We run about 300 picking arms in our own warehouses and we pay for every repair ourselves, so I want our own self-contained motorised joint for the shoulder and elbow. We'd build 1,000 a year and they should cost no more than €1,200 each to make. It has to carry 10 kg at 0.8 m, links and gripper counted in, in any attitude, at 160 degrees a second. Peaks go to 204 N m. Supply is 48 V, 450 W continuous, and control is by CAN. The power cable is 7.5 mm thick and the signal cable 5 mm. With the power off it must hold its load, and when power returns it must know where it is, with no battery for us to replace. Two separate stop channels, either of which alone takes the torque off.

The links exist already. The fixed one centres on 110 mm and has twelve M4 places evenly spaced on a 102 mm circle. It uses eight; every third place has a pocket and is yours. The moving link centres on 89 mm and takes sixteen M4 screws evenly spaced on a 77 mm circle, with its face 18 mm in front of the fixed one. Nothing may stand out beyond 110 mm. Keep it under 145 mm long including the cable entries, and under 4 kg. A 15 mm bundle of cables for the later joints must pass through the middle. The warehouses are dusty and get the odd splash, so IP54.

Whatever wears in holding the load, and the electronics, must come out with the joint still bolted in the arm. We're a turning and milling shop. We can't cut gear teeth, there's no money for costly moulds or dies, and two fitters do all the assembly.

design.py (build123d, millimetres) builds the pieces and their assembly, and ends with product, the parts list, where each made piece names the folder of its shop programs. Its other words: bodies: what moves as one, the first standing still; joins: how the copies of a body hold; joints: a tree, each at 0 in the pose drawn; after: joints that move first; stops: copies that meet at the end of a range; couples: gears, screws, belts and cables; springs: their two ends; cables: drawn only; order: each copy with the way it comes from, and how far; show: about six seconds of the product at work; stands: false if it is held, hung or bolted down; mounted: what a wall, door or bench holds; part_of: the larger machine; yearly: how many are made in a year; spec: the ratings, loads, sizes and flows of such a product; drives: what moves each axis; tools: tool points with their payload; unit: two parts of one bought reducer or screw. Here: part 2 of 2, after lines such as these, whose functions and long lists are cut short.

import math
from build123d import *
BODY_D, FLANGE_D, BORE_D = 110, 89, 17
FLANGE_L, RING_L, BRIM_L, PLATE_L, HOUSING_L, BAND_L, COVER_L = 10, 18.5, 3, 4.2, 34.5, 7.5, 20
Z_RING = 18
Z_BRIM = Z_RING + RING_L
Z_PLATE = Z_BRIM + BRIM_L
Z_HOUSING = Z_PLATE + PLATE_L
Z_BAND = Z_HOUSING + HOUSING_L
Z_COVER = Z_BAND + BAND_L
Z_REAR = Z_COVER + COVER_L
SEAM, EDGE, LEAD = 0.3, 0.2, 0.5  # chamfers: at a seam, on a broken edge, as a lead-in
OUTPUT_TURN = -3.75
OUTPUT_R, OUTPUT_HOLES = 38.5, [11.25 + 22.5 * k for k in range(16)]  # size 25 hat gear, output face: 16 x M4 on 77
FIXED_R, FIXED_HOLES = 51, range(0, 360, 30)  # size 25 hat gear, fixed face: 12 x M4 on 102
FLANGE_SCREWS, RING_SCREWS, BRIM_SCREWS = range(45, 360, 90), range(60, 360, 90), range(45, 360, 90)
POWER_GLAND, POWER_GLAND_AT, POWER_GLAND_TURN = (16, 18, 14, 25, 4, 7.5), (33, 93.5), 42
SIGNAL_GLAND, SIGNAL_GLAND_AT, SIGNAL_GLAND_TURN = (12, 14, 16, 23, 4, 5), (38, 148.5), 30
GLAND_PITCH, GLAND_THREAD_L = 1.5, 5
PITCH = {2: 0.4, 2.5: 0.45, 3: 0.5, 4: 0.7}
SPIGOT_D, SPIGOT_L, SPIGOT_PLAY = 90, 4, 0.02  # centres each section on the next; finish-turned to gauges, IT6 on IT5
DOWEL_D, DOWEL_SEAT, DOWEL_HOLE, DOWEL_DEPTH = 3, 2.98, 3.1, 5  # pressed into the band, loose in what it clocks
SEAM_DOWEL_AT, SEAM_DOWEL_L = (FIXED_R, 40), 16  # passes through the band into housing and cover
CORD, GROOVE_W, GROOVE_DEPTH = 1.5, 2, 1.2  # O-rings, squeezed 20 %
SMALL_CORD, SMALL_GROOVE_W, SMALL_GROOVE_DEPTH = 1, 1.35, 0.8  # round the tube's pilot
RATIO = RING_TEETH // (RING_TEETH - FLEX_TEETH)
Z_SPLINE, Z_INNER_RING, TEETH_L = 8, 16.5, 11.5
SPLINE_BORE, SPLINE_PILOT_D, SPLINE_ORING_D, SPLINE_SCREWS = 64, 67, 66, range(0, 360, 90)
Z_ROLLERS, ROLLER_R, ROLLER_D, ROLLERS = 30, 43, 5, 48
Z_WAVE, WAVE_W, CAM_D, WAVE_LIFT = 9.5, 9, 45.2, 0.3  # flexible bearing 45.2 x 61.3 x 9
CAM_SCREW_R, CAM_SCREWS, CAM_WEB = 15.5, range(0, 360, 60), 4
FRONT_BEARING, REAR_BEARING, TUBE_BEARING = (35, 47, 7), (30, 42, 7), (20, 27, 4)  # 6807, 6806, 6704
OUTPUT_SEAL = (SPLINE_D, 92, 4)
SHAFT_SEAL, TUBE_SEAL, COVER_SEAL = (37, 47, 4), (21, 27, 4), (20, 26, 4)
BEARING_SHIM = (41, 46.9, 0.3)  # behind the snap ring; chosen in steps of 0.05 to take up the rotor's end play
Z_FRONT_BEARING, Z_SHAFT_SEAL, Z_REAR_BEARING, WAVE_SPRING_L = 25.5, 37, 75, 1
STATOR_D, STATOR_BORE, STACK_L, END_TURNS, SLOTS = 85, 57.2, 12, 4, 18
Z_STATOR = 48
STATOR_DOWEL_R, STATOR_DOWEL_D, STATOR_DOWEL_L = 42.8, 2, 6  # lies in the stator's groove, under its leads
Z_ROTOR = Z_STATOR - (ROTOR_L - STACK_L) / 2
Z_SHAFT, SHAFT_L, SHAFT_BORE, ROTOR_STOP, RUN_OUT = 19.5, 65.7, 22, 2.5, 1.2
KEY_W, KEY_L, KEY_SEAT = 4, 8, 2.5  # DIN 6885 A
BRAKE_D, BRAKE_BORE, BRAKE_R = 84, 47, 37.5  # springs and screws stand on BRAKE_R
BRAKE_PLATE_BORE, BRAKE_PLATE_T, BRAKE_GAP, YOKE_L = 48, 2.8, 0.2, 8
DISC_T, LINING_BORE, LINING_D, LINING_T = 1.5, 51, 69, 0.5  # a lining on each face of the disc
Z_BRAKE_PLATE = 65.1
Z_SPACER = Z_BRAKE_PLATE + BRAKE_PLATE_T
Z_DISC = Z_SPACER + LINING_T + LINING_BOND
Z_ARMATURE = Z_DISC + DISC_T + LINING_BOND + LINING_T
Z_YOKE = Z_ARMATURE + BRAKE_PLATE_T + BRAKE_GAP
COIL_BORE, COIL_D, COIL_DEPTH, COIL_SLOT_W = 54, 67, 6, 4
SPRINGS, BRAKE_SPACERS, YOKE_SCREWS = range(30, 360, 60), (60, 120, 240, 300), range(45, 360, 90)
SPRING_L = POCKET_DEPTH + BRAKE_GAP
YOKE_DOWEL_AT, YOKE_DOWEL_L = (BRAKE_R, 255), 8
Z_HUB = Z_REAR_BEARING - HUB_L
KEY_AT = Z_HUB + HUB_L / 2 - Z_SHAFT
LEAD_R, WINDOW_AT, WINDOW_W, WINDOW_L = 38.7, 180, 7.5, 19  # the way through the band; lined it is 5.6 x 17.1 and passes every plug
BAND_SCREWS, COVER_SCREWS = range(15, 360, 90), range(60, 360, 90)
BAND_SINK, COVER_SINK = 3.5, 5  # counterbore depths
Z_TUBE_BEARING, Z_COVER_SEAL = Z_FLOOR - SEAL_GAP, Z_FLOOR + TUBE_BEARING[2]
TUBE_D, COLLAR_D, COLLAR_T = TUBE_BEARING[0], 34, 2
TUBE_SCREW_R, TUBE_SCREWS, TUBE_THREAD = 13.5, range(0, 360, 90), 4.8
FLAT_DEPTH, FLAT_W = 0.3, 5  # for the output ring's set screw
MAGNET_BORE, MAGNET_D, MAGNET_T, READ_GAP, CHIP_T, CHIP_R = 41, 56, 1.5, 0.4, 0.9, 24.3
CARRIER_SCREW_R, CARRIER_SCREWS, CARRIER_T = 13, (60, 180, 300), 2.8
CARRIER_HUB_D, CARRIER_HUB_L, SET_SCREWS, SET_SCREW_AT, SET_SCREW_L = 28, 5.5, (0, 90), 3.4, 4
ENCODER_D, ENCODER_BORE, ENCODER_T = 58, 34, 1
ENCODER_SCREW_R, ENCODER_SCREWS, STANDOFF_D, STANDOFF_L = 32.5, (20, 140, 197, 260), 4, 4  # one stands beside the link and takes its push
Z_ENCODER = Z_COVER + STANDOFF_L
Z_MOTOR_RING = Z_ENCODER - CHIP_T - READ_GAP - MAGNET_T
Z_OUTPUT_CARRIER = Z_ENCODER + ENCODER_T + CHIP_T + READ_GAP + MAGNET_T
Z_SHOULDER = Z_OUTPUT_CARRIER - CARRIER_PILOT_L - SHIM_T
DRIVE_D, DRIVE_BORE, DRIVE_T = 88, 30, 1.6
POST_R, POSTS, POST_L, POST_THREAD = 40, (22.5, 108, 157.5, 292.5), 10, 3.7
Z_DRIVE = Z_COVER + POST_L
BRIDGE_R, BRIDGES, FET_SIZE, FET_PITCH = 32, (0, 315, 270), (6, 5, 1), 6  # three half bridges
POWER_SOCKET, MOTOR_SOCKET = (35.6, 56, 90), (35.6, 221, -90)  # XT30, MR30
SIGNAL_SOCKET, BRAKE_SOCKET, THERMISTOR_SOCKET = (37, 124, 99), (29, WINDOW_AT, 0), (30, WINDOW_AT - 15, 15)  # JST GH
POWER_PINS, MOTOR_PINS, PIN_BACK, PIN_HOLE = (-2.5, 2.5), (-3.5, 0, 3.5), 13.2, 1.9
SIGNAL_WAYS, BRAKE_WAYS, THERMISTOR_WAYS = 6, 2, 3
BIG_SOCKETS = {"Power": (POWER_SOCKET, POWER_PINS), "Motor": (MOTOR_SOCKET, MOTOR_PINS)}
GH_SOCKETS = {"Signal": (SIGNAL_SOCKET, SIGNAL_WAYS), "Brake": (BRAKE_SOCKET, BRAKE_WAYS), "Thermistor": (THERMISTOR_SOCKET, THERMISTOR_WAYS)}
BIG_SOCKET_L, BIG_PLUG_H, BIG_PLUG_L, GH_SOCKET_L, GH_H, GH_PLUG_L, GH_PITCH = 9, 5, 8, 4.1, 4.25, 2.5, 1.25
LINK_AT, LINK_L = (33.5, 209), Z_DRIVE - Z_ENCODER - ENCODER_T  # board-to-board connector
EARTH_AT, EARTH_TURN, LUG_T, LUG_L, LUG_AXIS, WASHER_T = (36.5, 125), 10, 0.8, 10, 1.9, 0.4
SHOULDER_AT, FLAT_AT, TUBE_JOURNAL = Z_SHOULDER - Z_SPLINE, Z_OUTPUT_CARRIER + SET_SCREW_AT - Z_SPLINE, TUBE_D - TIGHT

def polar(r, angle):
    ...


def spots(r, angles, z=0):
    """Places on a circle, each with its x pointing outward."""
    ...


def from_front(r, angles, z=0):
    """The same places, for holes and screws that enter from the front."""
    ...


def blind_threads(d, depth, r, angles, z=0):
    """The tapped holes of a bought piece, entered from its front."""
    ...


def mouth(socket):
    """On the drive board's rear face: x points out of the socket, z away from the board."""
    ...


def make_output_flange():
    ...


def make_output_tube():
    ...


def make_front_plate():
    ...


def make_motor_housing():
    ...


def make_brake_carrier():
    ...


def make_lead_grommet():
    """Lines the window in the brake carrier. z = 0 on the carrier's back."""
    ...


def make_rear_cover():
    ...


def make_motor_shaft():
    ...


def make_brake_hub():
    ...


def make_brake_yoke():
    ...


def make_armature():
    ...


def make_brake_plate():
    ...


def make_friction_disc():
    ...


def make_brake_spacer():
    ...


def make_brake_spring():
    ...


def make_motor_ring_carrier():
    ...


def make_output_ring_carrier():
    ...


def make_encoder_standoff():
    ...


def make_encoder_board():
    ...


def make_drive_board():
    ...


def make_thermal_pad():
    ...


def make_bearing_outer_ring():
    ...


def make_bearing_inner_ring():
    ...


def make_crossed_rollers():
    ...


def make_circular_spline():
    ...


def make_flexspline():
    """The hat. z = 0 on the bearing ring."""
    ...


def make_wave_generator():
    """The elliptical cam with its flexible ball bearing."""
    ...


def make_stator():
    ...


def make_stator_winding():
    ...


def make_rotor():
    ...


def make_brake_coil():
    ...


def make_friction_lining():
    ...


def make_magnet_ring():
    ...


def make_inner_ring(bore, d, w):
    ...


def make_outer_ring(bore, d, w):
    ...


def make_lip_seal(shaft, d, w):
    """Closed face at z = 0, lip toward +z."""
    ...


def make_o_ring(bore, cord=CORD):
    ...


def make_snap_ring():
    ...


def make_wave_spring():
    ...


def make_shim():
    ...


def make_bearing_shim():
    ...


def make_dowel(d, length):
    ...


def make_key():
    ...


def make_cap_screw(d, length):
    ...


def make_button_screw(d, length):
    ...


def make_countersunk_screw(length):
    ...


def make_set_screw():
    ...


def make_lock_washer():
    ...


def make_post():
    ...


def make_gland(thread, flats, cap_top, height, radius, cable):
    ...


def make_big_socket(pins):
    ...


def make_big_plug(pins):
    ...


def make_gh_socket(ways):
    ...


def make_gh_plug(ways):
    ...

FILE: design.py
def make_link_header():
    """Its shroud leads the socket in before the pins meet it."""
    with BuildPart() as header:
        Box(7.1, 4.9, LINK_L - 0.2, align=(Align.CENTER, Align.CENTER, Align.MIN))
        with Locations((0, 0, 1.5)):
            Box(5.4, 3.2, LINK_L, align=(Align.CENTER, Align.CENTER, Align.MIN), mode=Mode.SUBTRACT)
        chamfer(header.faces().sort_by(Axis.Z)[-1].inner_wires()[0].edges(), LEAD)
        with GridLocations(1.27, 1.27, 4, 2):
            Box(0.4, 0.4, LINK_L - 1, align=(Align.CENTER, Align.CENTER, Align.MIN))
    return header.part


def make_link_socket():
    with BuildPart() as socket:
        Box(5.3, 3.1, LINK_L - 1.5, align=(Align.CENTER, Align.CENTER, Align.MAX))
        with Locations((0, 0, -0.5)), GridLocations(1.27, 1.27, 4, 2):
            Box(0.45, 0.45, LINK_L, align=(Align.CENTER, Align.CENTER, Align.MAX), mode=Mode.SUBTRACT)
    return socket.part


def make_transistor():
    with BuildPart() as transistor:
        Box(*FET_SIZE, align=(Align.CENTER, Align.CENTER, Align.MIN))
    return transistor.part


def make_earth_lug():
    with BuildPart() as lug:
        with BuildSketch():
            Circle(3)
            Rectangle(LUG_L, 2.4, align=(Align.MIN, Align.CENTER))
            Circle(3.2 / 2, mode=Mode.SUBTRACT)
        extrude(amount=LUG_T)
        with BuildSketch(Plane.YZ.offset(LUG_L)):
            with Locations((0, LUG_AXIS)):
                Circle(1.8)
        extrude(amount=-5)
    return lug.part


# ---- Places. The joint lies along y, with its flange toward -y
JOINT = Location(Plane((0, 0, BODY_D / 2), x_dir=(-1, 0, 0), z_dir=(0, 1, 0)))
OUTPUT = JOINT * Rot(0, 0, OUTPUT_TURN)
FLIP = Rot(180, 0, 0)
FRONT, REAR = [0, -1, 0], [0, 1, 0]
DRIVE = JOINT * Pos(0, 0, Z_DRIVE)
WINDOW = JOINT * Rot(0, 0, WINDOW_AT)
LINK = spots(LINK_AT[0], [LINK_AT[1]])[0]
EARTH = JOINT * Pos(*polar(*EARTH_AT), Z_COVER) * Rot(0, 0, EARTH_TURN)
FETS = [bridge * Pos(0, side * FET_PITCH / 2) for bridge in spots(BRIDGE_R, BRIDGES, DRIVE_T) for side in (-1, 1)]


def at(z):
    return JOINT * Pos(0, 0, z)


if __name__ == "__main__":
    o_ring, lining, magnet_ring = make_o_ring(SPIGOT_D), make_friction_lining(), make_magnet_ring()
    m3x8_button, m3x10, m2x8 = make_button_screw(3, 8), make_cap_screw(3, 10), make_cap_screw(2, 8)
    spring, spacer, standoff, post = make_brake_spring(), make_brake_spacer(), make_encoder_standoff(), make_post()
    transistor, pad = make_transistor(), make_thermal_pad()
    set_screw_tips = (TUBE_D / 2 - FLAT_DEPTH, TUBE_JOURNAL / 2)
    assembly = Compound(children=[
        at(Z_HOUSING) * make_motor_housing(),  # Motor housing-1
        at(Z_PLATE) * make_front_plate(),  # Front plate-1
        at(Z_BAND) * make_brake_carrier(),  # Brake carrier-1
        WINDOW * Pos(LEAD_R, 0, Z_COVER) * make_lead_grommet(),  # Lead grommet-1
        JOINT * Pos(*polar(*SEAM_DOWEL_AT), Z_BAND + (BAND_L - SEAM_DOWEL_L) / 2) * make_dowel(DOWEL_D, SEAM_DOWEL_L),  # Seam dowel-1
        JOINT * Pos(*polar(*YOKE_DOWEL_AT), Z_COVER - YOKE_DOWEL_L) * make_dowel(DOWEL_D, YOKE_DOWEL_L),  # Yoke dowel-1
        WINDOW * Pos(STATOR_DOWEL_R, 0, Z_STATOR) * make_dowel(STATOR_DOWEL_D, STATOR_DOWEL_L),  # Stator dowel-1
        at(Z_COVER) * make_rear_cover(),  # Rear cover-1
        OUTPUT * make_output_flange(),  # Output flange-1
        OUTPUT * Pos(0, 0, Z_SPLINE) * make_output_tube(),  # Output tube-1
        at(Z_RING) * make_bearing_outer_ring(),  # Output bearing outer ring-1
        OUTPUT * Pos(0, 0, Z_INNER_RING) * make_bearing_inner_ring(),  # Output bearing inner ring-1
        at(Z_ROLLERS) * make_crossed_rollers(),  # Output bearing rollers-1
        at(Z_RING) * make_lip_seal(*OUTPUT_SEAL),  # Output seal-1
        OUTPUT * Pos(0, 0, Z_SPLINE) * make_circular_spline(),  # Circular spline-1
        at(Z_BRIM) * make_flexspline(),  # Flexspline-1
        at(Z_WAVE) * make_wave_generator(),  # Wave generator-1
        at(Z_SHAFT) * make_motor_shaft(),  # Motor shaft-1
        at(Z_ROTOR) * make_rotor(),  # Rotor-1
        at(Z_STATOR) * make_stator(),  # Stator-1
        at(Z_STATOR) * make_stator_winding(),  # Stator winding-1
        at(Z_FRONT_BEARING) * make_inner_ring(*FRONT_BEARING),  # Front bearing inner-1
        at(Z_FRONT_BEARING) * make_outer_ring(*FRONT_BEARING),  # Front bearing outer-1
        at(Z_REAR_BEARING) * make_inner_ring(*REAR_BEARING),  # Rear bearing inner-1
        at(Z_REAR_BEARING) * make_outer_ring(*REAR_BEARING),  # Rear bearing outer-1
        at(Z_TUBE_BEARING) * make_inner_ring(*TUBE_BEARING),  # Tube bearing inner-1
        at(Z_TUBE_BEARING) * make_outer_ring(*TUBE_BEARING),  # Tube bearing outer-1
        at(Z_FRONT_BEARING) * make_bearing_shim(),  # Bearing shim-1
        at(Z_FRONT_BEARING - BEARING_SHIM[2]) * make_snap_ring(),  # Snap ring-1
        at(Z_REAR_BEARING + REAR_BEARING[2]) * make_wave_spring(),  # Wave spring-1
        at(Z_SHAFT_SEAL + SHAFT_SEAL[2]) * FLIP * make_lip_seal(*SHAFT_SEAL),  # Shaft seal-1
        at(Z_SHAFT + TUBE_SEAL[2]) * FLIP * make_lip_seal(*TUBE_SEAL),  # Tube seal-1
        at(Z_COVER_SEAL) * make_lip_seal(*COVER_SEAL),  # Cover seal-1
        at(Z_SPLINE + GROOVE_DEPTH / 2) * make_o_ring(SPLINE_ORING_D),  # Flange O-ring-1
        at(Z_INNER_RING - GROOVE_DEPTH / 2) * make_o_ring(SPLINE_PILOT_D),  # Spline O-ring-1
        at(Z_SPLINE - SMALL_GROOVE_DEPTH / 2) * make_o_ring(TUBE_D, SMALL_CORD),  # Tube O-ring-1
        *[at(z - GROOVE_DEPTH / 2) * o_ring for z in (Z_BRIM, Z_PLATE, Z_HOUSING + GROOVE_DEPTH, Z_BAND, Z_COVER + GROOVE_DEPTH)],  # Seam O-ring
        JOINT * Pos(REAR_BEARING[0] / 2 - KEY_SEAT, 0, Z_SHAFT + KEY_AT) * make_key(),  # Hub key-1
        at(Z_HUB) * make_brake_hub(),  # Brake hub-1
        at(Z_YOKE) * make_brake_yoke(),  # Brake yoke-1
        at(Z_YOKE + COIL_DEPTH) * make_brake_coil(),  # Brake coil-1
        at(Z_ARMATURE) * make_armature(),  # Armature-1
        at(Z_DISC) * make_friction_disc(),  # Friction disc-1
        *[at(z) * lining for z in (Z_SPACER, Z_ARMATURE - LINING_T)],  # Friction lining
        at(Z_BRAKE_PLATE) * make_brake_plate(),  # Brake plate-1
        *[JOINT * spot * spring for spot in spots(BRAKE_R, SPRINGS, Z_YOKE - BRAKE_GAP)],  # Brake spring
        *[JOINT * spot * spacer for spot in spots(BRAKE_R, BRAKE_SPACERS, Z_SPACER)],  # Brake spacer
        at(Z_SHAFT + SHAFT_L) * make_motor_ring_carrier(),  # Motor ring carrier-1
        at(Z_SHOULDER) * make_shim(),  # Encoder shim-1
        OUTPUT * Pos(0, 0, Z_OUTPUT_CARRIER) * make_output_ring_carrier(),  # Output ring carrier-1
        *[at(z) * magnet_ring for z in (Z_MOTOR_RING, Z_OUTPUT_CARRIER - MAGNET_T)],  # Encoder ring
        *[JOINT * spot * standoff for spot in spots(ENCODER_SCREW_R, ENCODER_SCREWS, Z_COVER)],  # Encoder standoff
        at(Z_ENCODER) * make_encoder_board(),  # Encoder board-1
        at(Z_ENCODER + ENCODER_T) * LINK * make_link_header(),  # Link header-1
        *[JOINT * spot * post for spot in spots(POST_R, POSTS, Z_COVER)],  # Board post
        DRIVE * make_drive_board(),  # Drive board-1
        DRIVE * LINK * make_link_socket(),  # Link socket-1
        *[DRIVE * spot * transistor for spot in FETS],  # Power transistor
        *[DRIVE * spot * pad for spot in spots(BRIDGE_R, BRIDGES, DRIVE_T + FET_SIZE[2])],  # Thermal pad
        DRIVE * mouth(POWER_SOCKET) * make_big_socket(POWER_PINS),  # Power socket-1
        DRIVE * mouth(POWER_SOCKET) * make_big_plug(POWER_PINS),  # Power plug-1
        DRIVE * mouth(MOTOR_SOCKET) * make_big_socket(MOTOR_PINS),  # Motor socket-1
        DRIVE * mouth(MOTOR_SOCKET) * make_big_plug(MOTOR_PINS),  # Motor plug-1
        DRIVE * mouth(SIGNAL_SOCKET) * make_gh_socket(SIGNAL_WAYS),  # Signal socket-1
        DRIVE * mouth(SIGNAL_SOCKET) * make_gh_plug(SIGNAL_WAYS),  # Signal plug-1
        DRIVE * mouth(BRAKE_SOCKET) * make_gh_socket(BRAKE_WAYS),  # Brake socket-1
        DRIVE * mouth(BRAKE_SOCKET) * make_gh_plug(BRAKE_WAYS),  # Brake plug-1
        DRIVE * mouth(THERMISTOR_SOCKET) * make_gh_socket(THERMISTOR_WAYS),  # Thermistor socket-1
        DRIVE * mouth(THERMISTOR_SOCKET) * make_gh_plug(THERMISTOR_WAYS),  # Thermistor plug-1
        EARTH * make_earth_lug(),  # Earth lug-1
        EARTH * Pos(0, 0, LUG_T) * make_lock_washer(),  # Earth washer-1
        EARTH * Pos(0, 0, LUG_T + WASHER_T) * make_button_screw(3, 5),  # Earth screw-1
        JOINT * Pos(*polar(*POWER_GLAND_AT), Z_REAR) * Rot(0, 0, POWER_GLAND_TURN) * make_gland(*POWER_GLAND),  # Power gland-1
        JOINT * Pos(*polar(*SIGNAL_GLAND_AT), Z_REAR) * Rot(0, 0, SIGNAL_GLAND_TURN) * make_gland(*SIGNAL_GLAND),  # Signal gland-1
        *[OUTPUT * spot * make_cap_screw(3, 12) for spot in from_front(OUTPUT_R, FLANGE_SCREWS, 3)],  # Flange screw
        *[JOINT * spot * make_cap_screw(4, 35) for spot in from_front(FIXED_R, RING_SCREWS, Z_RING)],  # Ring screw
        *[OUTPUT * spot * m3x10 for spot in from_front(OUTPUT_R, SPLINE_SCREWS, Z_SPLINE + 3.5)],  # Spline screw
        *[JOINT * spot * m3x8_button for spot in spots(FIXED_R, BRIM_SCREWS, Z_PLATE)],  # Brim screw
        *[OUTPUT * spot * make_button_screw(2.5, 6) for spot in spots(TUBE_SCREW_R, TUBE_SCREWS, Z_SPLINE + COLLAR_T)],  # Tube screw
        *[JOINT * spot * make_cap_screw(2.5, 8) for spot in from_front(CAM_SCREW_R, CAM_SCREWS, Z_SHAFT - CAM_WEB)],  # Cam screw
        *[JOINT * spot * make_countersunk_screw(12) for spot in from_front(BRAKE_R, BRAKE_SPACERS, Z_BRAKE_PLATE)],  # Brake screw
        *[JOINT * spot * m3x8_button for spot in spots(BRAKE_R, YOKE_SCREWS, Z_COVER)],  # Yoke screw
        *[JOINT * spot * m3x10 for spot in spots(FIXED_R, BAND_SCREWS, Z_COVER - BAND_SINK)],  # Band screw
        *[JOINT * spot * make_cap_screw(2, 6) for spot in spots(CARRIER_SCREW_R, CARRIER_SCREWS, Z_SHAFT + SHAFT_L + CARRIER_T)],  # Carrier screw
        *[JOINT * spot * m2x8 for spot in spots(ENCODER_SCREW_R, ENCODER_SCREWS, Z_ENCODER + ENCODER_T)],  # Encoder screw
        *[OUTPUT * Rot(0, 0, a) * Pos(tip + SET_SCREW_L, 0, Z_SPLINE + FLAT_AT) * Rot(0, 90, 0) * make_set_screw() for a, tip in zip(SET_SCREWS, set_screw_tips)],  # Set screw
        *[DRIVE * spot * make_button_screw(2.5, 5) for spot in spots(POST_R, POSTS, DRIVE_T)],  # Board screw
        *[JOINT * spot * make_cap_screw(3, 20) for spot in spots(FIXED_R, COVER_SCREWS, Z_REAR - COVER_SINK)],  # Cover screw
    ])


# ---- The product
def copies(name, count):
    return [f"{name}-{k + 1}" for k in range(count)]


def point(place, x=0, y=0, z=0):
    return [round(v, 3) for v in (place * Pos(x, y, z)).position]


def way(place, x=0, y=0, z=0):
    return [round(b - a, 3) for a, b in zip(point(place), point(place, x, y, z))]


def made(folder, material, finish):
    return {"folder": folder, "material": material, "finish": finish}


def bought(name, material, finish, grams, **more):
    return {"bought": name, "material": material, "finish": finish, "grams": grams, **more}


def screw(name, finish="blackened steel"):
    return {"bought": name, "finish": finish}


def gland_thread(gland):
    return [{"male": True, "d": gland[0], "pitch": GLAND_PITCH, "from": [0, 0, 0], "to": [0, 0, -GLAND_THREAD_L]}]


def put(names, side, travel):
    return {"put": [names] if isinstance(names, str) else names, "from": side, "travel": travel}


def group(name, first, *steps):
    return {"group": name, "steps": [{"put": [first] if isinstance(first, str) else first}, *steps]}


GEAR = "strain wave gear set, hat type, size 25, 100:1, 87 N m rated, 204 N m peak"
CROSSED_ROLLER = "crossed roller bearing for a size 25 hat gear, 67 x 110 x 20"
MOTOR = "frameless servo motor 85 x 12, 48 V, 400 W, 3000 rpm, 1.3 N m at 11 A, 3 N m peak, with thermistor"
BALL_BEARINGS = {"Front": ("6807-2RS, 35 x 47 x 7", 9, 18), "Rear": ("6806-2RS, 30 x 42 x 7", 8, 16), "Tube": ("6704-2RS, 20 x 27 x 4", 2, 4)}
ALUMINIUM, HARD_ALUMINIUM, BEARING_STEEL = "aluminium 6061-T6", "aluminium 7075-T6", "bearing steel 100Cr6"
GAP_FILLER = "gap filler sheet, ceramic-filled silicone, 3 W/m K, self-adhesive"
SPLINE_SET = ["Output bearing outer ring-1", "Output bearing inner ring-1", "Output bearing rollers-1"]


def lead(d, colour, *corners):
    """A wire along straight runs between these places, with a bend of three diameters' radius at each corner."""
    at_ = [corner.position for corner in corners]
    runs = [(b - a).normalized() for a, b in zip(at_, at_[1:])]
    through = [(at_[0], runs[0])]
    for corner, before, after in zip(at_[1:], runs, runs[1:]):
        back = max(3.1 * d * math.tan(math.radians(before.get_angle(after)) / 2), 0.3 * d)
        through += [(corner - before * back, before), (corner + after * back, after)]
    through.append((at_[-1], runs[-1]))
    return {"d": d, "finish": f"{colour} plastic", "through": [["housing", [round(v, 3) for v in p], [round(v, 3) for v in run]] for p, run in through]}


def into(socket, length, height, y, straight):
    """The last two corners of a lead that ends in the back of a plug."""
    return [DRIVE * mouth(socket) * Pos(length + x, y, height / 2) for x in (straight, 0)]


def under(place, x, y, z):
    """A place on or beside a gland's axis."""
    return JOINT * Pos(*polar(*place)) * Pos(x, y, z)


def gh_pins(ways):
    return [GH_PITCH * (k - (ways - 1) / 2) for k in range(ways)]


Z_LEADS, Z_SMALL_LEADS, Z_WINDING = Z_DRIVE + DRIVE_T + BIG_PLUG_H / 2, Z_DRIVE + DRIVE_T + GH_H / 2, Z_STATOR + STACK_L + END_TURNS
Z_JACKET, Z_COIL_LEADS, Z_UNDER_GLAND = Z_REAR + 10, Z_YOKE + 2.5, Z_LEADS - 1.2
POWER_CORES, EARTH_CORE = ((0.2, 1.3), (0.2, -1.3)), (-1.8, 0)
SIGNAL_CORES = [polar(1.3, a) for a in (148, 88, 208, 28, 268, 328)]
SIGNAL_RUN = math.dist(polar(*SIGNAL_GLAND_AT), polar(*SIGNAL_SOCKET[:2])) - GH_PLUG_L
PHASE_CORES = ((37.1, 2.8), (38.1, 5.2), (40.2, 6.2))  # in the window
THERMISTOR_CORES = [(LEAD_R, (mouth(THERMISTOR_SOCKET) * Pos(0, y)).position.Y) for y in gh_pins(THERMISTOR_WAYS)[1:]]

# Rails. 48 V, 9.5 A rated and 22 A peak, comes from the robot's supply by the M16 gland (1.5 mm2) and the XT30 plug, through a 15 A fuse.
#   The link holds 4 x 56 uF and ten ceramics, 260 uF under bias: 1.3 V of ripple at 26 A and 20 kHz.
#   Lowering the rated load returns 180 W. The robot's supply must take that back, or burn it in a shunt regulator that has still to be worked out.
#   Where it doesn't, a comparator opens the bridges at 58 V and the brake falls in; the clamp diode then takes only the winding's 0.2 J.
#   12 V, 0.3 A, for the gate drivers: LM5164 from 48 V. 5 V, 0.3 A, for the encoders: LMR16006 from 12 V. 3.3 V, 0.15 A, for the logic: AP2112.
# Motor, 11 A rated and 26 A peak: three half bridges (100 V, 4 milliohm, LM5109B, 2 milliohm shunts), MR30 plug, three 1.5 mm2 leads.
#   A comparator on each phase opens the bridges at 35 A. A sensor between them reads their heat, which 13 K/W a transistor lead into the cover.
# Brake, 24 V 0.38 A, by the 2-way plug: a 1 A fuse of its own, a high-side switch, and a low-side switch that pulls it in with 48 V
#   (0.75 A for 0.1 s) and then chops to half. The coil's low end is read back, so that both switches are tried before each release.
# Winding thermistor: a divider into the controller, by the 3-way plug.
# Both encoders: SPI and 5 V by the board-to-board link. Whole turns are counted into an FRAM as they pass; the brake stops the joint
#   within half a turn, so the count holds over a power cut.
# CAN: SN65HVD232, by the M12 gland and ways 1 to 3 of the signal plug; its ground goes through 100 ohm and carries no supply current.
# Stop: two 24 V channels and their return on ways 4 to 6; either one, opened, takes the torque off and applies the brake.
#   A shuts the buffer that feeds the gate drivers and the brake's low side. B cuts the gate drivers' 12 V and the brake's high side.
#   They share no part, and the controller only reads them, through 100k.
# Earth: from the M16 gland to its own screw and bare seat on the brake carrier. No cable crosses the moving joint; the bore is free for later joints.
cables = [
    *[lead(gland[5], "black", under(place, 0, 0, Z_REAR + gland[3]), under(place, 0, 0, Z_JACKET))
      for gland, place in ((POWER_GLAND, POWER_GLAND_AT), (SIGNAL_GLAND, SIGNAL_GLAND_AT))],
    *[lead(2.3, colour, under(POWER_GLAND_AT, *core, Z_JACKET), under(POWER_GLAND_AT, *core, Z_UNDER_GLAND), *into(POWER_SOCKET, BIG_PLUG_L, BIG_PLUG_H, y, 3.5))
      for colour, core, y in zip(("black", "red"), POWER_CORES, POWER_PINS)],
    lead(2.3, "#9acd32", under(POWER_GLAND_AT, *EARTH_CORE, Z_JACKET), under(POWER_GLAND_AT, *EARTH_CORE, Z_COVER + LUG_AXIS), EARTH * Pos(LUG_L, 0, LUG_AXIS)),
    *[lead(1, colour, under(SIGNAL_GLAND_AT, *core, Z_JACKET), *into(SIGNAL_SOCKET, GH_PLUG_L, GH_H, y, SIGNAL_RUN))
      for colour, core, y in zip(("yellow", "green", "black", "orange", "brown", "blue"), SIGNAL_CORES, gh_pins(SIGNAL_WAYS))],
    *[lead(2.2, colour, WINDOW * Pos(*core, Z_WINDING), WINDOW * Pos(*core, Z_LEADS), *into(MOTOR_SOCKET, BIG_PLUG_L, BIG_PLUG_H, y, 3))
      for colour, core, y in zip(("blue", "white", "red"), PHASE_CORES, MOTOR_PINS)],
    *[lead(1, "orange", WINDOW * Pos(COIL_D / 2 - 0.1, y, Z_COIL_LEADS), WINDOW * Pos(LEAD_R, y, Z_COIL_LEADS), WINDOW * Pos(LEAD_R, y, Z_SMALL_LEADS),
           DRIVE * mouth(BRAKE_SOCKET) * Pos(GH_PLUG_L, y, GH_H / 2)) for y in gh_pins(BRAKE_WAYS)],
    *[lead(1, "white", JOINT * Pos(-r, y, Z_WINDING), JOINT * Pos(-r, y, Z_SMALL_LEADS), DRIVE * mouth(THERMISTOR_SOCKET) * Pos(GH_PLUG_L, pin, GH_H / 2))
      for (r, y), pin in zip(THERMISTOR_CORES, gh_pins(THERMISTOR_WAYS)[1:])],
]

product = {
    "name": "Strain wave robot joint module, 110 mm",
    "yearly": 1000,
    "stands": False,
    "mounted": ["Output bearing outer ring-1"],
    "part_of": "robot arm",
    "pieces": {
        "Motor housing": made("motor_housing", ALUMINIUM, "aluminium"),
        "Front plate": made("front_plate", HARD_ALUMINIUM, "aluminium"),
        "Brake carrier": made("brake_carrier", ALUMINIUM, "aluminium"),
        "Lead grommet": made("lead_grommet", "PA12", "black plastic"),
        "Rear cover": made("rear_cover", ALUMINIUM, "aluminium"),
        "Output flange": made("output_flange", HARD_ALUMINIUM, "aluminium"),
        "Output tube": made("output_tube", "steel C45", "blackened steel"),
        "Motor shaft": made("motor_shaft", "alloy steel 42CrMo4", "blackened steel"),
        "Brake hub": made("brake_hub", "steel C45", "blackened steel"),
        "Brake yoke": made("brake_yoke", "mild steel S235", "zinc steel"),
        "Armature": made("armature", "mild steel S235", "nickel"),
        "Brake plate": made("brake_plate", "mild steel S235", "nickel"),
        "Friction disc": made("friction_disc", HARD_ALUMINIUM, "dark grey anodised aluminium"),
        "Brake spacer": made("brake_spacer", "stainless steel 303", "stainless steel"),
        "Brake spring": made("brake_spring", "spring steel", "steel"),
        "Motor ring carrier": made("motor_ring_carrier", ALUMINIUM, "aluminium"),
        "Output ring carrier": made("output_ring_carrier", ALUMINIUM, "aluminium"),
        "Encoder standoff": made("encoder_standoff", "brass C360", "brass"),
        "Encoder board": made("encoder_board", "FR4", "green plastic"),
        "Drive board": made("drive_board", "FR4", "green plastic"),
        "Thermal pad": {**made("thermal_pad", "silicone", "#8fa6c0 plastic"), "stock": GAP_FILLER},
        "Output bearing outer ring": bought(CROSSED_ROLLER, BEARING_STEEL, "blackened steel", 450, threads=blind_threads(3, -6, FIXED_R, BRIM_SCREWS, RING_L)),
        "Output bearing inner ring": bought(CROSSED_ROLLER, BEARING_STEEL, "steel", 280,
                                            threads=blind_threads(4, 8, OUTPUT_R, OUTPUT_HOLES) + blind_threads(3, 6, OUTPUT_R, SPLINE_SCREWS)),
        "Output bearing rollers": bought(CROSSED_ROLLER, BEARING_STEEL, "steel", 35),
        "Circular spline": bought(GEAR, "ductile iron", "steel", 140, threads=blind_threads(3, Z_INNER_RING - Z_SPLINE, OUTPUT_R, FLANGE_SCREWS)),
        "Flexspline": bought(GEAR, "alloy steel 42CrMo4", "nickel", 105),
        "Wave generator": bought(GEAR, BEARING_STEEL, "steel", 130),
        "Stator": bought(MOTOR, "electrical steel M270-35A", "steel", 170),
        "Stator winding": bought(MOTOR, "copper", "copper", 130),
        "Rotor": bought(MOTOR, "steel C45", "nickel", 95),
        **{f"{place} bearing {ring}": bought(f"ball bearing {name}", BEARING_STEEL, "steel", grams)
           for place, (name, *masses) in BALL_BEARINGS.items() for ring, grams in zip(("inner", "outer"), masses)},
        "Snap ring": bought("circlip for bores, snap ring SB47", "spring steel", "blackened steel", 4, flexible=True),
        "Bearing shim": bought("shim ring for a 47 outer ring, 41 x 46.9 x 0.3", "steel DC01", "steel", 1),
        "Wave spring": bought("wave spring washer 36 x 42, split to cling in its bore, 2.5 free, 60 N at 1", "spring steel", "blackened steel", 1),
        "Output seal": bought("lip seal 85 x 92 x 4", "rubber NBR", "#1e9be6 plastic", 6),
        "Shaft seal": bought("lip seal 37 x 47 x 4", "rubber FKM", "#6b3f2a plastic", 4),
        "Tube seal": bought("lip seal 21 x 27 x 4", "rubber FKM", "#6b3f2a plastic", 1),
        "Cover seal": bought("lip seal 20 x 26 x 4", "rubber FKM", "#6b3f2a plastic", 1),
        "Flange O-ring": {"bought": f"ORING {SPLINE_ORING_D}x{CORD}", "material": "rubber NBR"},
        "Spline O-ring": {"bought": f"ORING {SPLINE_PILOT_D}x{CORD}", "material": "rubber NBR"},
        "Tube O-ring": {"bought": f"ORING {TUBE_D}x{SMALL_CORD}", "material": "rubber NBR"},
        "Seam O-ring": {"bought": f"ORING {SPIGOT_D}x{CORD}", "material": "rubber NBR"},
        "Hub key": bought("parallel key DIN 6885 A 4 x 4 x 8", "steel C45", "steel", 1),
        "Seam dowel": {"bought": f"ISO2338 {DOWEL_D}x{SEAM_DOWEL_L}"},

        "Yoke dowel": {"bought": f"ISO2338 {DOWEL_D}x{YOKE_DOWEL_L}"},
        "Stator dowel": {"bought": f"ISO2338 {STATOR_DOWEL_D}x{STATOR_DOWEL_L}"},
        "Encoder shim": bought("shim ring DIN 988, 20 x 28 x 0.5", "steel DC01", "steel", 1.2),
        "Friction lining": bought("brake lining 51 x 69, ground to 0.5 within 0.02, resin-bonded, friction 0.3 to 0.4", "friction material", "#5a4632 plastic", 1.6),
        "Brake coil": bought("potted brake coil 24 V 9 W, 54.2 x 66.8 x 5.6", "copper", "copper", 38),
        "Encoder ring": bought("magnetic encoder ring 41 x 56 x 1.5, nonius, 64 pole pairs", "ferrite", "dark grey plastic", 7),
        "Board post": bought("hexagon standoff M2.5 x 10, male-female", "brass C360", "brass", 1.3, threads=[
            {"male": True, "d": 2.5, "pitch": PITCH[2.5], "from": [0, 0, 0], "to": [0, 0, -POST_THREAD]}, *blind_threads(2.5, -5, 0, [0], POST_L)]),
        "Power transistor": bought("MOSFET BSC040N10NS5, 100 V, 4 milliohm", "epoxy", "black plastic", 0.1),
        "Link header": bought("shrouded board-to-board header 2 x 4, 1.27 pitch", "PA6-GF30", "black plastic", 0.2),
        "Link socket": bought("board-to-board socket 2 x 4, 1.27 pitch", "PA6-GF30", "black plastic", 0.2),
        "Power socket": bought("socket XT30PW-M, 15 A, 30 A peak", "PA6", "yellow plastic", 1.5),
        "Power plug": bought("plug XT30U-F, 15 A, 30 A peak", "PA6", "yellow plastic", 1),
        "Motor socket": bought("socket MR30PW-M, 15 A, 30 A peak", "PA6", "yellow plastic", 2),
        "Motor plug": bought("plug MR30-FB, 15 A, 30 A peak", "PA6", "yellow plastic", 1.5),
        "Signal socket": bought("socket JST SM06B-GHS-TB, 1 A", "PA6", "white plastic", 0.3),
        "Signal plug": bought("plug JST GHR-06V-S, 1 A", "PA6", "white plastic", 0.2),
        "Brake socket": bought("socket JST SM02B-GHS-TB, 1 A", "PA6", "white plastic", 0.2),
        "Brake plug": bought("plug JST GHR-02V-S, 1 A", "PA6", "white plastic", 0.1),
        "Thermistor socket": bought("socket JST SM03B-GHS-TB, 1 A", "PA6", "white plastic", 0.2),
        "Thermistor plug": bought("plug JST GHR-03V-S, 1 A", "PA6", "white plastic", 0.1),
        "Earth lug": bought("ring terminal M3, 1.5 mm2", "copper", "tin", 0.6),
        "Power gland": bought("cable gland M16 x 1.5 with O-ring, IP68", "brass C360", "stainless steel", 24, threads=gland_thread(POWER_GLAND)),
        "Signal gland": bought("cable gland M12 x 1.5 with O-ring, IP68", "brass C360", "stainless steel", 13, threads=gland_thread(SIGNAL_GLAND)),
        "Flange screw": screw("ISO4762 M3x12", "stainless steel"),
        "Ring screw": screw("ISO4762 M4x35"),
        "Spline screw": screw("ISO4762 M3x10"),
        "Brim screw": screw("ISO7380 M3x8"),
        "Tube screw": screw("ISO7380 M2.5x6"),
        "Cam screw": screw("ISO4762 M2.5x8"),
        "Brake screw": screw("ISO10642 M3x12"),
        "Yoke screw": screw("ISO7380 M3x8"),
        "Band screw": screw("ISO4762 M3x10"),
        "Carrier screw": screw("ISO4762 M2x6", "stainless steel"),
        "Encoder screw": screw("ISO4762 M2x8", "stainless steel"),
        "Set screw": screw("ISO4026 M2.5x4"),
        "Board screw": screw("ISO7380 M2.5x5", "stainless steel"),
        "Earth screw": screw("ISO7380 M3x5", "zinc steel"),
        "Earth washer": bought("serrated lock washer DIN 6798 A, 3.2 x 6 x 0.4", "spring steel", "zinc steel", 0.06),
        "Cover screw": screw("ISO4762 M3x20", "stainless steel"),
    },
    "bodies": {
        "housing": ["Motor housing-1"],
        "output": ["Output flange-1", "Output tube-1", "Encoder shim-1", "Circular spline-1", "Output bearing inner ring-1", "Flange O-ring-1",
                   "Spline O-ring-1", "Tube O-ring-1", "Tube bearing inner-1", "Output ring carrier-1", "Encoder ring-2",
                   *copies("Flange screw", 4), *copies("Spline screw", 4), *copies("Tube screw", 4), *copies("Set screw", 2)],
        "rotor": ["Motor shaft-1", "Rotor-1", "Wave generator-1", "Front bearing inner-1", "Rear bearing inner-1", "Tube seal-1", "Hub key-1",
                  "Brake hub-1", "Friction disc-1", "Motor ring carrier-1", "Encoder ring-1", *copies("Friction lining", 2),
                  *copies("Cam screw", 6), *copies("Carrier screw", 3)],
        "armature": ["Armature-1"],
    },
    "joins": [
        ["Stator-1", "Motor housing-1", "glue"], ["Rotor-1", "Motor shaft-1", "glue"], ["Brake coil-1", "Brake yoke-1", "glue"],
        ["Encoder ring-1", "Motor ring carrier-1", "glue"], ["Encoder ring-2", "Output ring carrier-1", "glue"],
        ["Lead grommet-1", "Brake carrier-1", "glue"], ["Stator dowel-1", "Motor housing-1", "glue"],
        *[[name, "Friction disc-1", "glue"] for name in copies("Friction lining", 2)],
        *[[name, "Rear cover-1", "glue"] for name in copies("Thermal pad", 3)],  # by their adhesive backing
        ["Seam dowel-1", "Brake carrier-1", "press"], ["Yoke dowel-1", "Brake carrier-1", "press"],
        ["Front bearing inner-1", "Motor shaft-1", "press"], ["Rear bearing inner-1", "Motor shaft-1", "press"],
        ["Tube bearing outer-1", "Rear cover-1", "glue"],
        ["Output seal-1", "Output bearing outer ring-1", "press"], ["Shaft seal-1", "Front plate-1", "press"],
        ["Tube seal-1", "Motor shaft-1", "press"], ["Cover seal-1", "Rear cover-1", "press"],
        ["Link header-1", "Encoder board-1", "solder"], ["Link socket-1", "Drive board-1", "solder"],
        *[[name, "Drive board-1", "solder"] for name in copies("Power transistor", 6)],
        *[[f"{name} socket-1", "Drive board-1", "solder"] for name in (*BIG_SOCKETS, *GH_SOCKETS)],
        *[[f"{name} plug-1", f"{name} socket-1", "press"] for name in (*BIG_SOCKETS, *GH_SOCKETS)],
    ],
    # J1 has no stop and turns without end; only cables that a user leads through the bore limit it.
    "joints": [
        {"name": "J1", "type": "hinge", "on": "housing", "moves": "output", "at": point(at(Z_ROLLERS)), "axis": REAR, "after": {"brake": BRAKE_GAP}},
        {"name": "rotor", "type": "hinge", "on": "housing", "moves": "rotor", "at": point(at(Z_STATOR)), "axis": REAR},
        {"name": "brake", "type": "slide", "on": "housing", "moves": "armature", "at": point(at(Z_ARMATURE)), "axis": REAR, "range": [0, BRAKE_GAP]},
    ],
    "couples": [{"follows": "rotor", "drive": "J1", "ratio": RATIO, "between": ["Wave generator-1", "Circular spline-1"], "unit": True}],
    # The six springs press with 54 N; two linings at 30 mm radius and friction 0.3 hold 0.97 N m against the load's 0.78.
    # At friction 0.4 a stop loads the gear with 191 N m, within its peak of 204.
    "stops": [{"joint": "brake", "at": 0, "between": ["Armature-1", "Friction lining-2"]},
              {"joint": "brake", "at": BRAKE_GAP, "between": ["Armature-1", "Brake yoke-1"]}],
    "springs": [{"copy": name, "from": ["armature", point(JOINT * spot)], "to": ["housing", point(JOINT * spot, z=SPRING_L)]}
                for name, spot in zip(copies("Brake spring", 6), spots(BRAKE_R, SPRINGS, Z_YOKE - BRAKE_GAP))],
    # Seals and bearings take 0.12 N m of the motor's 1.3; x 101 x 0.75 that is 89 N m, and 3 N m gives 218: the gear's own ratings are the limit.
    # 3000 rpm / 101 is 178 degrees a second.
    "drives": [{"joint": "J1", "by": ["Stator-1", "Rotor-1"], "rated": 87, "peak": 204, "speed": 178, "brake": True}],
    "tools": [{"on": "Output flange-1", "at": point(JOINT), "payload_kg": 10}],
    "cables": cables,
    # Every screw but the earth screw goes in with medium threadlocker. Shaft and rotor are balanced as one, to G2.5; the gear is greased for life.
    # The cables are fed out through the glands as the cover goes on, and the glands' caps are tightened last.
    # The tube bearing's bond cures with the cover screwed down, so that the bearing stands where the tube runs and bends nothing.
    "order": [
        {"put": ["Motor housing-1"]},
        put("Stator dowel-1", FRONT, 15),
        put(["Stator-1", "Stator winding-1"], FRONT, 30),
        group("shaft", "Motor shaft-1", put("Rotor-1", REAR, 45), put("Tube seal-1", FRONT, 10)),
        group("front end", "Front plate-1",
              put(["Front bearing inner-1", "Front bearing outer-1"], FRONT, 20), put("Bearing shim-1", FRONT, 10), put("Snap ring-1", FRONT, 10),
              put("Shaft seal-1", REAR, 15), put("@shaft", REAR, 35), put("Seam O-ring-3", REAR, 50)),
        put("@front end", FRONT, 50),
        group("spline", "Circular spline-1", put("Spline O-ring-1", REAR, 10)),
        group("gear", SPLINE_SET, put("Output seal-1", FRONT, 10), put("@spline", FRONT, 10), put(copies("Spline screw", 4), FRONT, 20),
              put("Seam O-ring-1", REAR, 10), put("Flexspline-1", REAR, 35), put(copies("Brim screw", 4), REAR, 15), put("Seam O-ring-2", REAR, 10)),
        put("@gear", FRONT, 40),
        put(copies("Ring screw", 4), FRONT, 45),
        put("Wave generator-1", FRONT, 25),  # turned as it goes in at the flexspline's mouth; the brim's end can't go oval and won't pass it
        put(copies("Cam screw", 6), FRONT, 20),
        {"put": ["Hub key-1"], "path": [way(JOINT, x=4), way(JOINT, z=25)]},
        put("Brake hub-1", REAR, 25),
        put(["Rear bearing inner-1", "Rear bearing outer-1"], REAR, 15),  # pressed by its inner ring, home against the hub
        group("disc", "Friction disc-1", put("Friction lining-1", FRONT, 10), put("Friction lining-2", REAR, 10)),
        # The brake is screwed shut on a mandrel of the hub's shape, so that the springs hold the disc centred and square to the notches
        group("brake", "Brake yoke-1",
              put("Brake coil-1", FRONT, 10), put(copies("Brake spring", 6), FRONT, 10), put(copies("Brake spacer", 4), FRONT, 10),
              put("Armature-1", FRONT, 10), put("@disc", FRONT, 10), put("Brake plate-1", FRONT, 10), put(copies("Brake screw", 4), FRONT, 15)),
        group("rear end", "Brake carrier-1",
              put(["Seam dowel-1", "Yoke dowel-1"], REAR, 20), put("Lead grommet-1", REAR, 10), put("Wave spring-1", FRONT, 15),
              put("@brake", FRONT, 15), put(copies("Yoke screw", 4), REAR, 15), put("Seam O-ring-4", FRONT, 20)),
        # With the key turned away from the window it slides home by hand, over the stator's two plugs; 24 V on the brake's plug frees the disc
        put("@rear end", REAR, 25),
        put(copies("Band screw", 4), REAR, 20),
        put("Flange O-ring-1", FRONT, 10),
        group("output", "Output flange-1",
              put("Tube O-ring-1", REAR, 10), put("Output tube-1", REAR, 15), put(copies("Tube screw", 4), REAR, 110)),
        put("@output", FRONT, 115),
        put(copies("Flange screw", 4), FRONT, 20),
        group("motor ring", "Motor ring carrier-1", put("Encoder ring-1", REAR, 10)),
        put("@motor ring", REAR, 30),
        put(copies("Carrier screw", 3), REAR, 30),
        put("Earth lug-1", REAR, 30), put("Earth washer-1", REAR, 30), put("Earth screw-1", REAR, 30),
        put(copies("Board post", 4), REAR, 30),
        put(copies("Encoder standoff", 4), REAR, 30),
        group("encoder", "Encoder board-1", put("Link header-1", REAR, 10)),
        put("@encoder", REAR, 30),
        put(copies("Encoder screw", 4), REAR, 30),
        put("Encoder shim-1", REAR, 25),  # chosen from the measured step between the tube's shoulder and the read chip
        group("output ring", "Output ring carrier-1", put("Encoder ring-2", FRONT, 10)),
        put("@output ring", REAR, 25),
        *[put(name, way(OUTPUT, *polar(1, a)), 45) for name, a in zip(copies("Set screw", 2), SET_SCREWS)],
        group("drive", "Drive board-1",
              put("Link socket-1", FRONT, 10), put(copies("Power transistor", 6), REAR, 10),
              put([f"{name} socket-1" for name in (*BIG_SOCKETS, *GH_SOCKETS)], REAR, 10)),
        put("@drive", REAR, 25),
        put(copies("Board screw", 4), REAR, 20),
        *[{"put": [f"{name} plug-1"], "path": [way(DRIVE * mouth(socket), x=pull), way(DRIVE, z=25)]}
          for sockets, pull in ((BIG_SOCKETS, 6.5), (GH_SOCKETS, 4)) for name, (socket, _) in sockets.items()],
        put("Seam O-ring-5", REAR, 30),
        group("cover", "Rear cover-1",
              put("Cover seal-1", FRONT, 30), put(["Tube bearing inner-1", "Tube bearing outer-1"], FRONT, 25),
              put(["Power gland-1", "Signal gland-1"], REAR, 15), put(copies("Thermal pad", 3), FRONT, 25)),
        put("@cover", REAR, 30),
        put(copies("Cover screw", 4), REAR, 50),
    ],
    "show": [
        {"move": {"brake": BRAKE_GAP}, "seconds": 0.3},
        {"move": {"J1": 200}, "seconds": 1.7},
        {"move": {"J1": -200}, "seconds": 2.8},
        {"move": {"J1": 0}, "seconds": 1.7},
        {"move": {"brake": 0}, "seconds": 0.3},
    ],
    "spec": {
        "size": [BODY_D, None, BODY_D],
        "grams": 3400,
        "volts": 48, "watts": 450, "ip": 54,
        "mates": [["Output flange-1", f"PCD {2 * OUTPUT_R:g}"], ["Output bearing outer ring-1", f"PCD {2 * FIXED_R}"]],
        "loads": [{"joint": "J1", "newton_metres": 204}],
    },
}
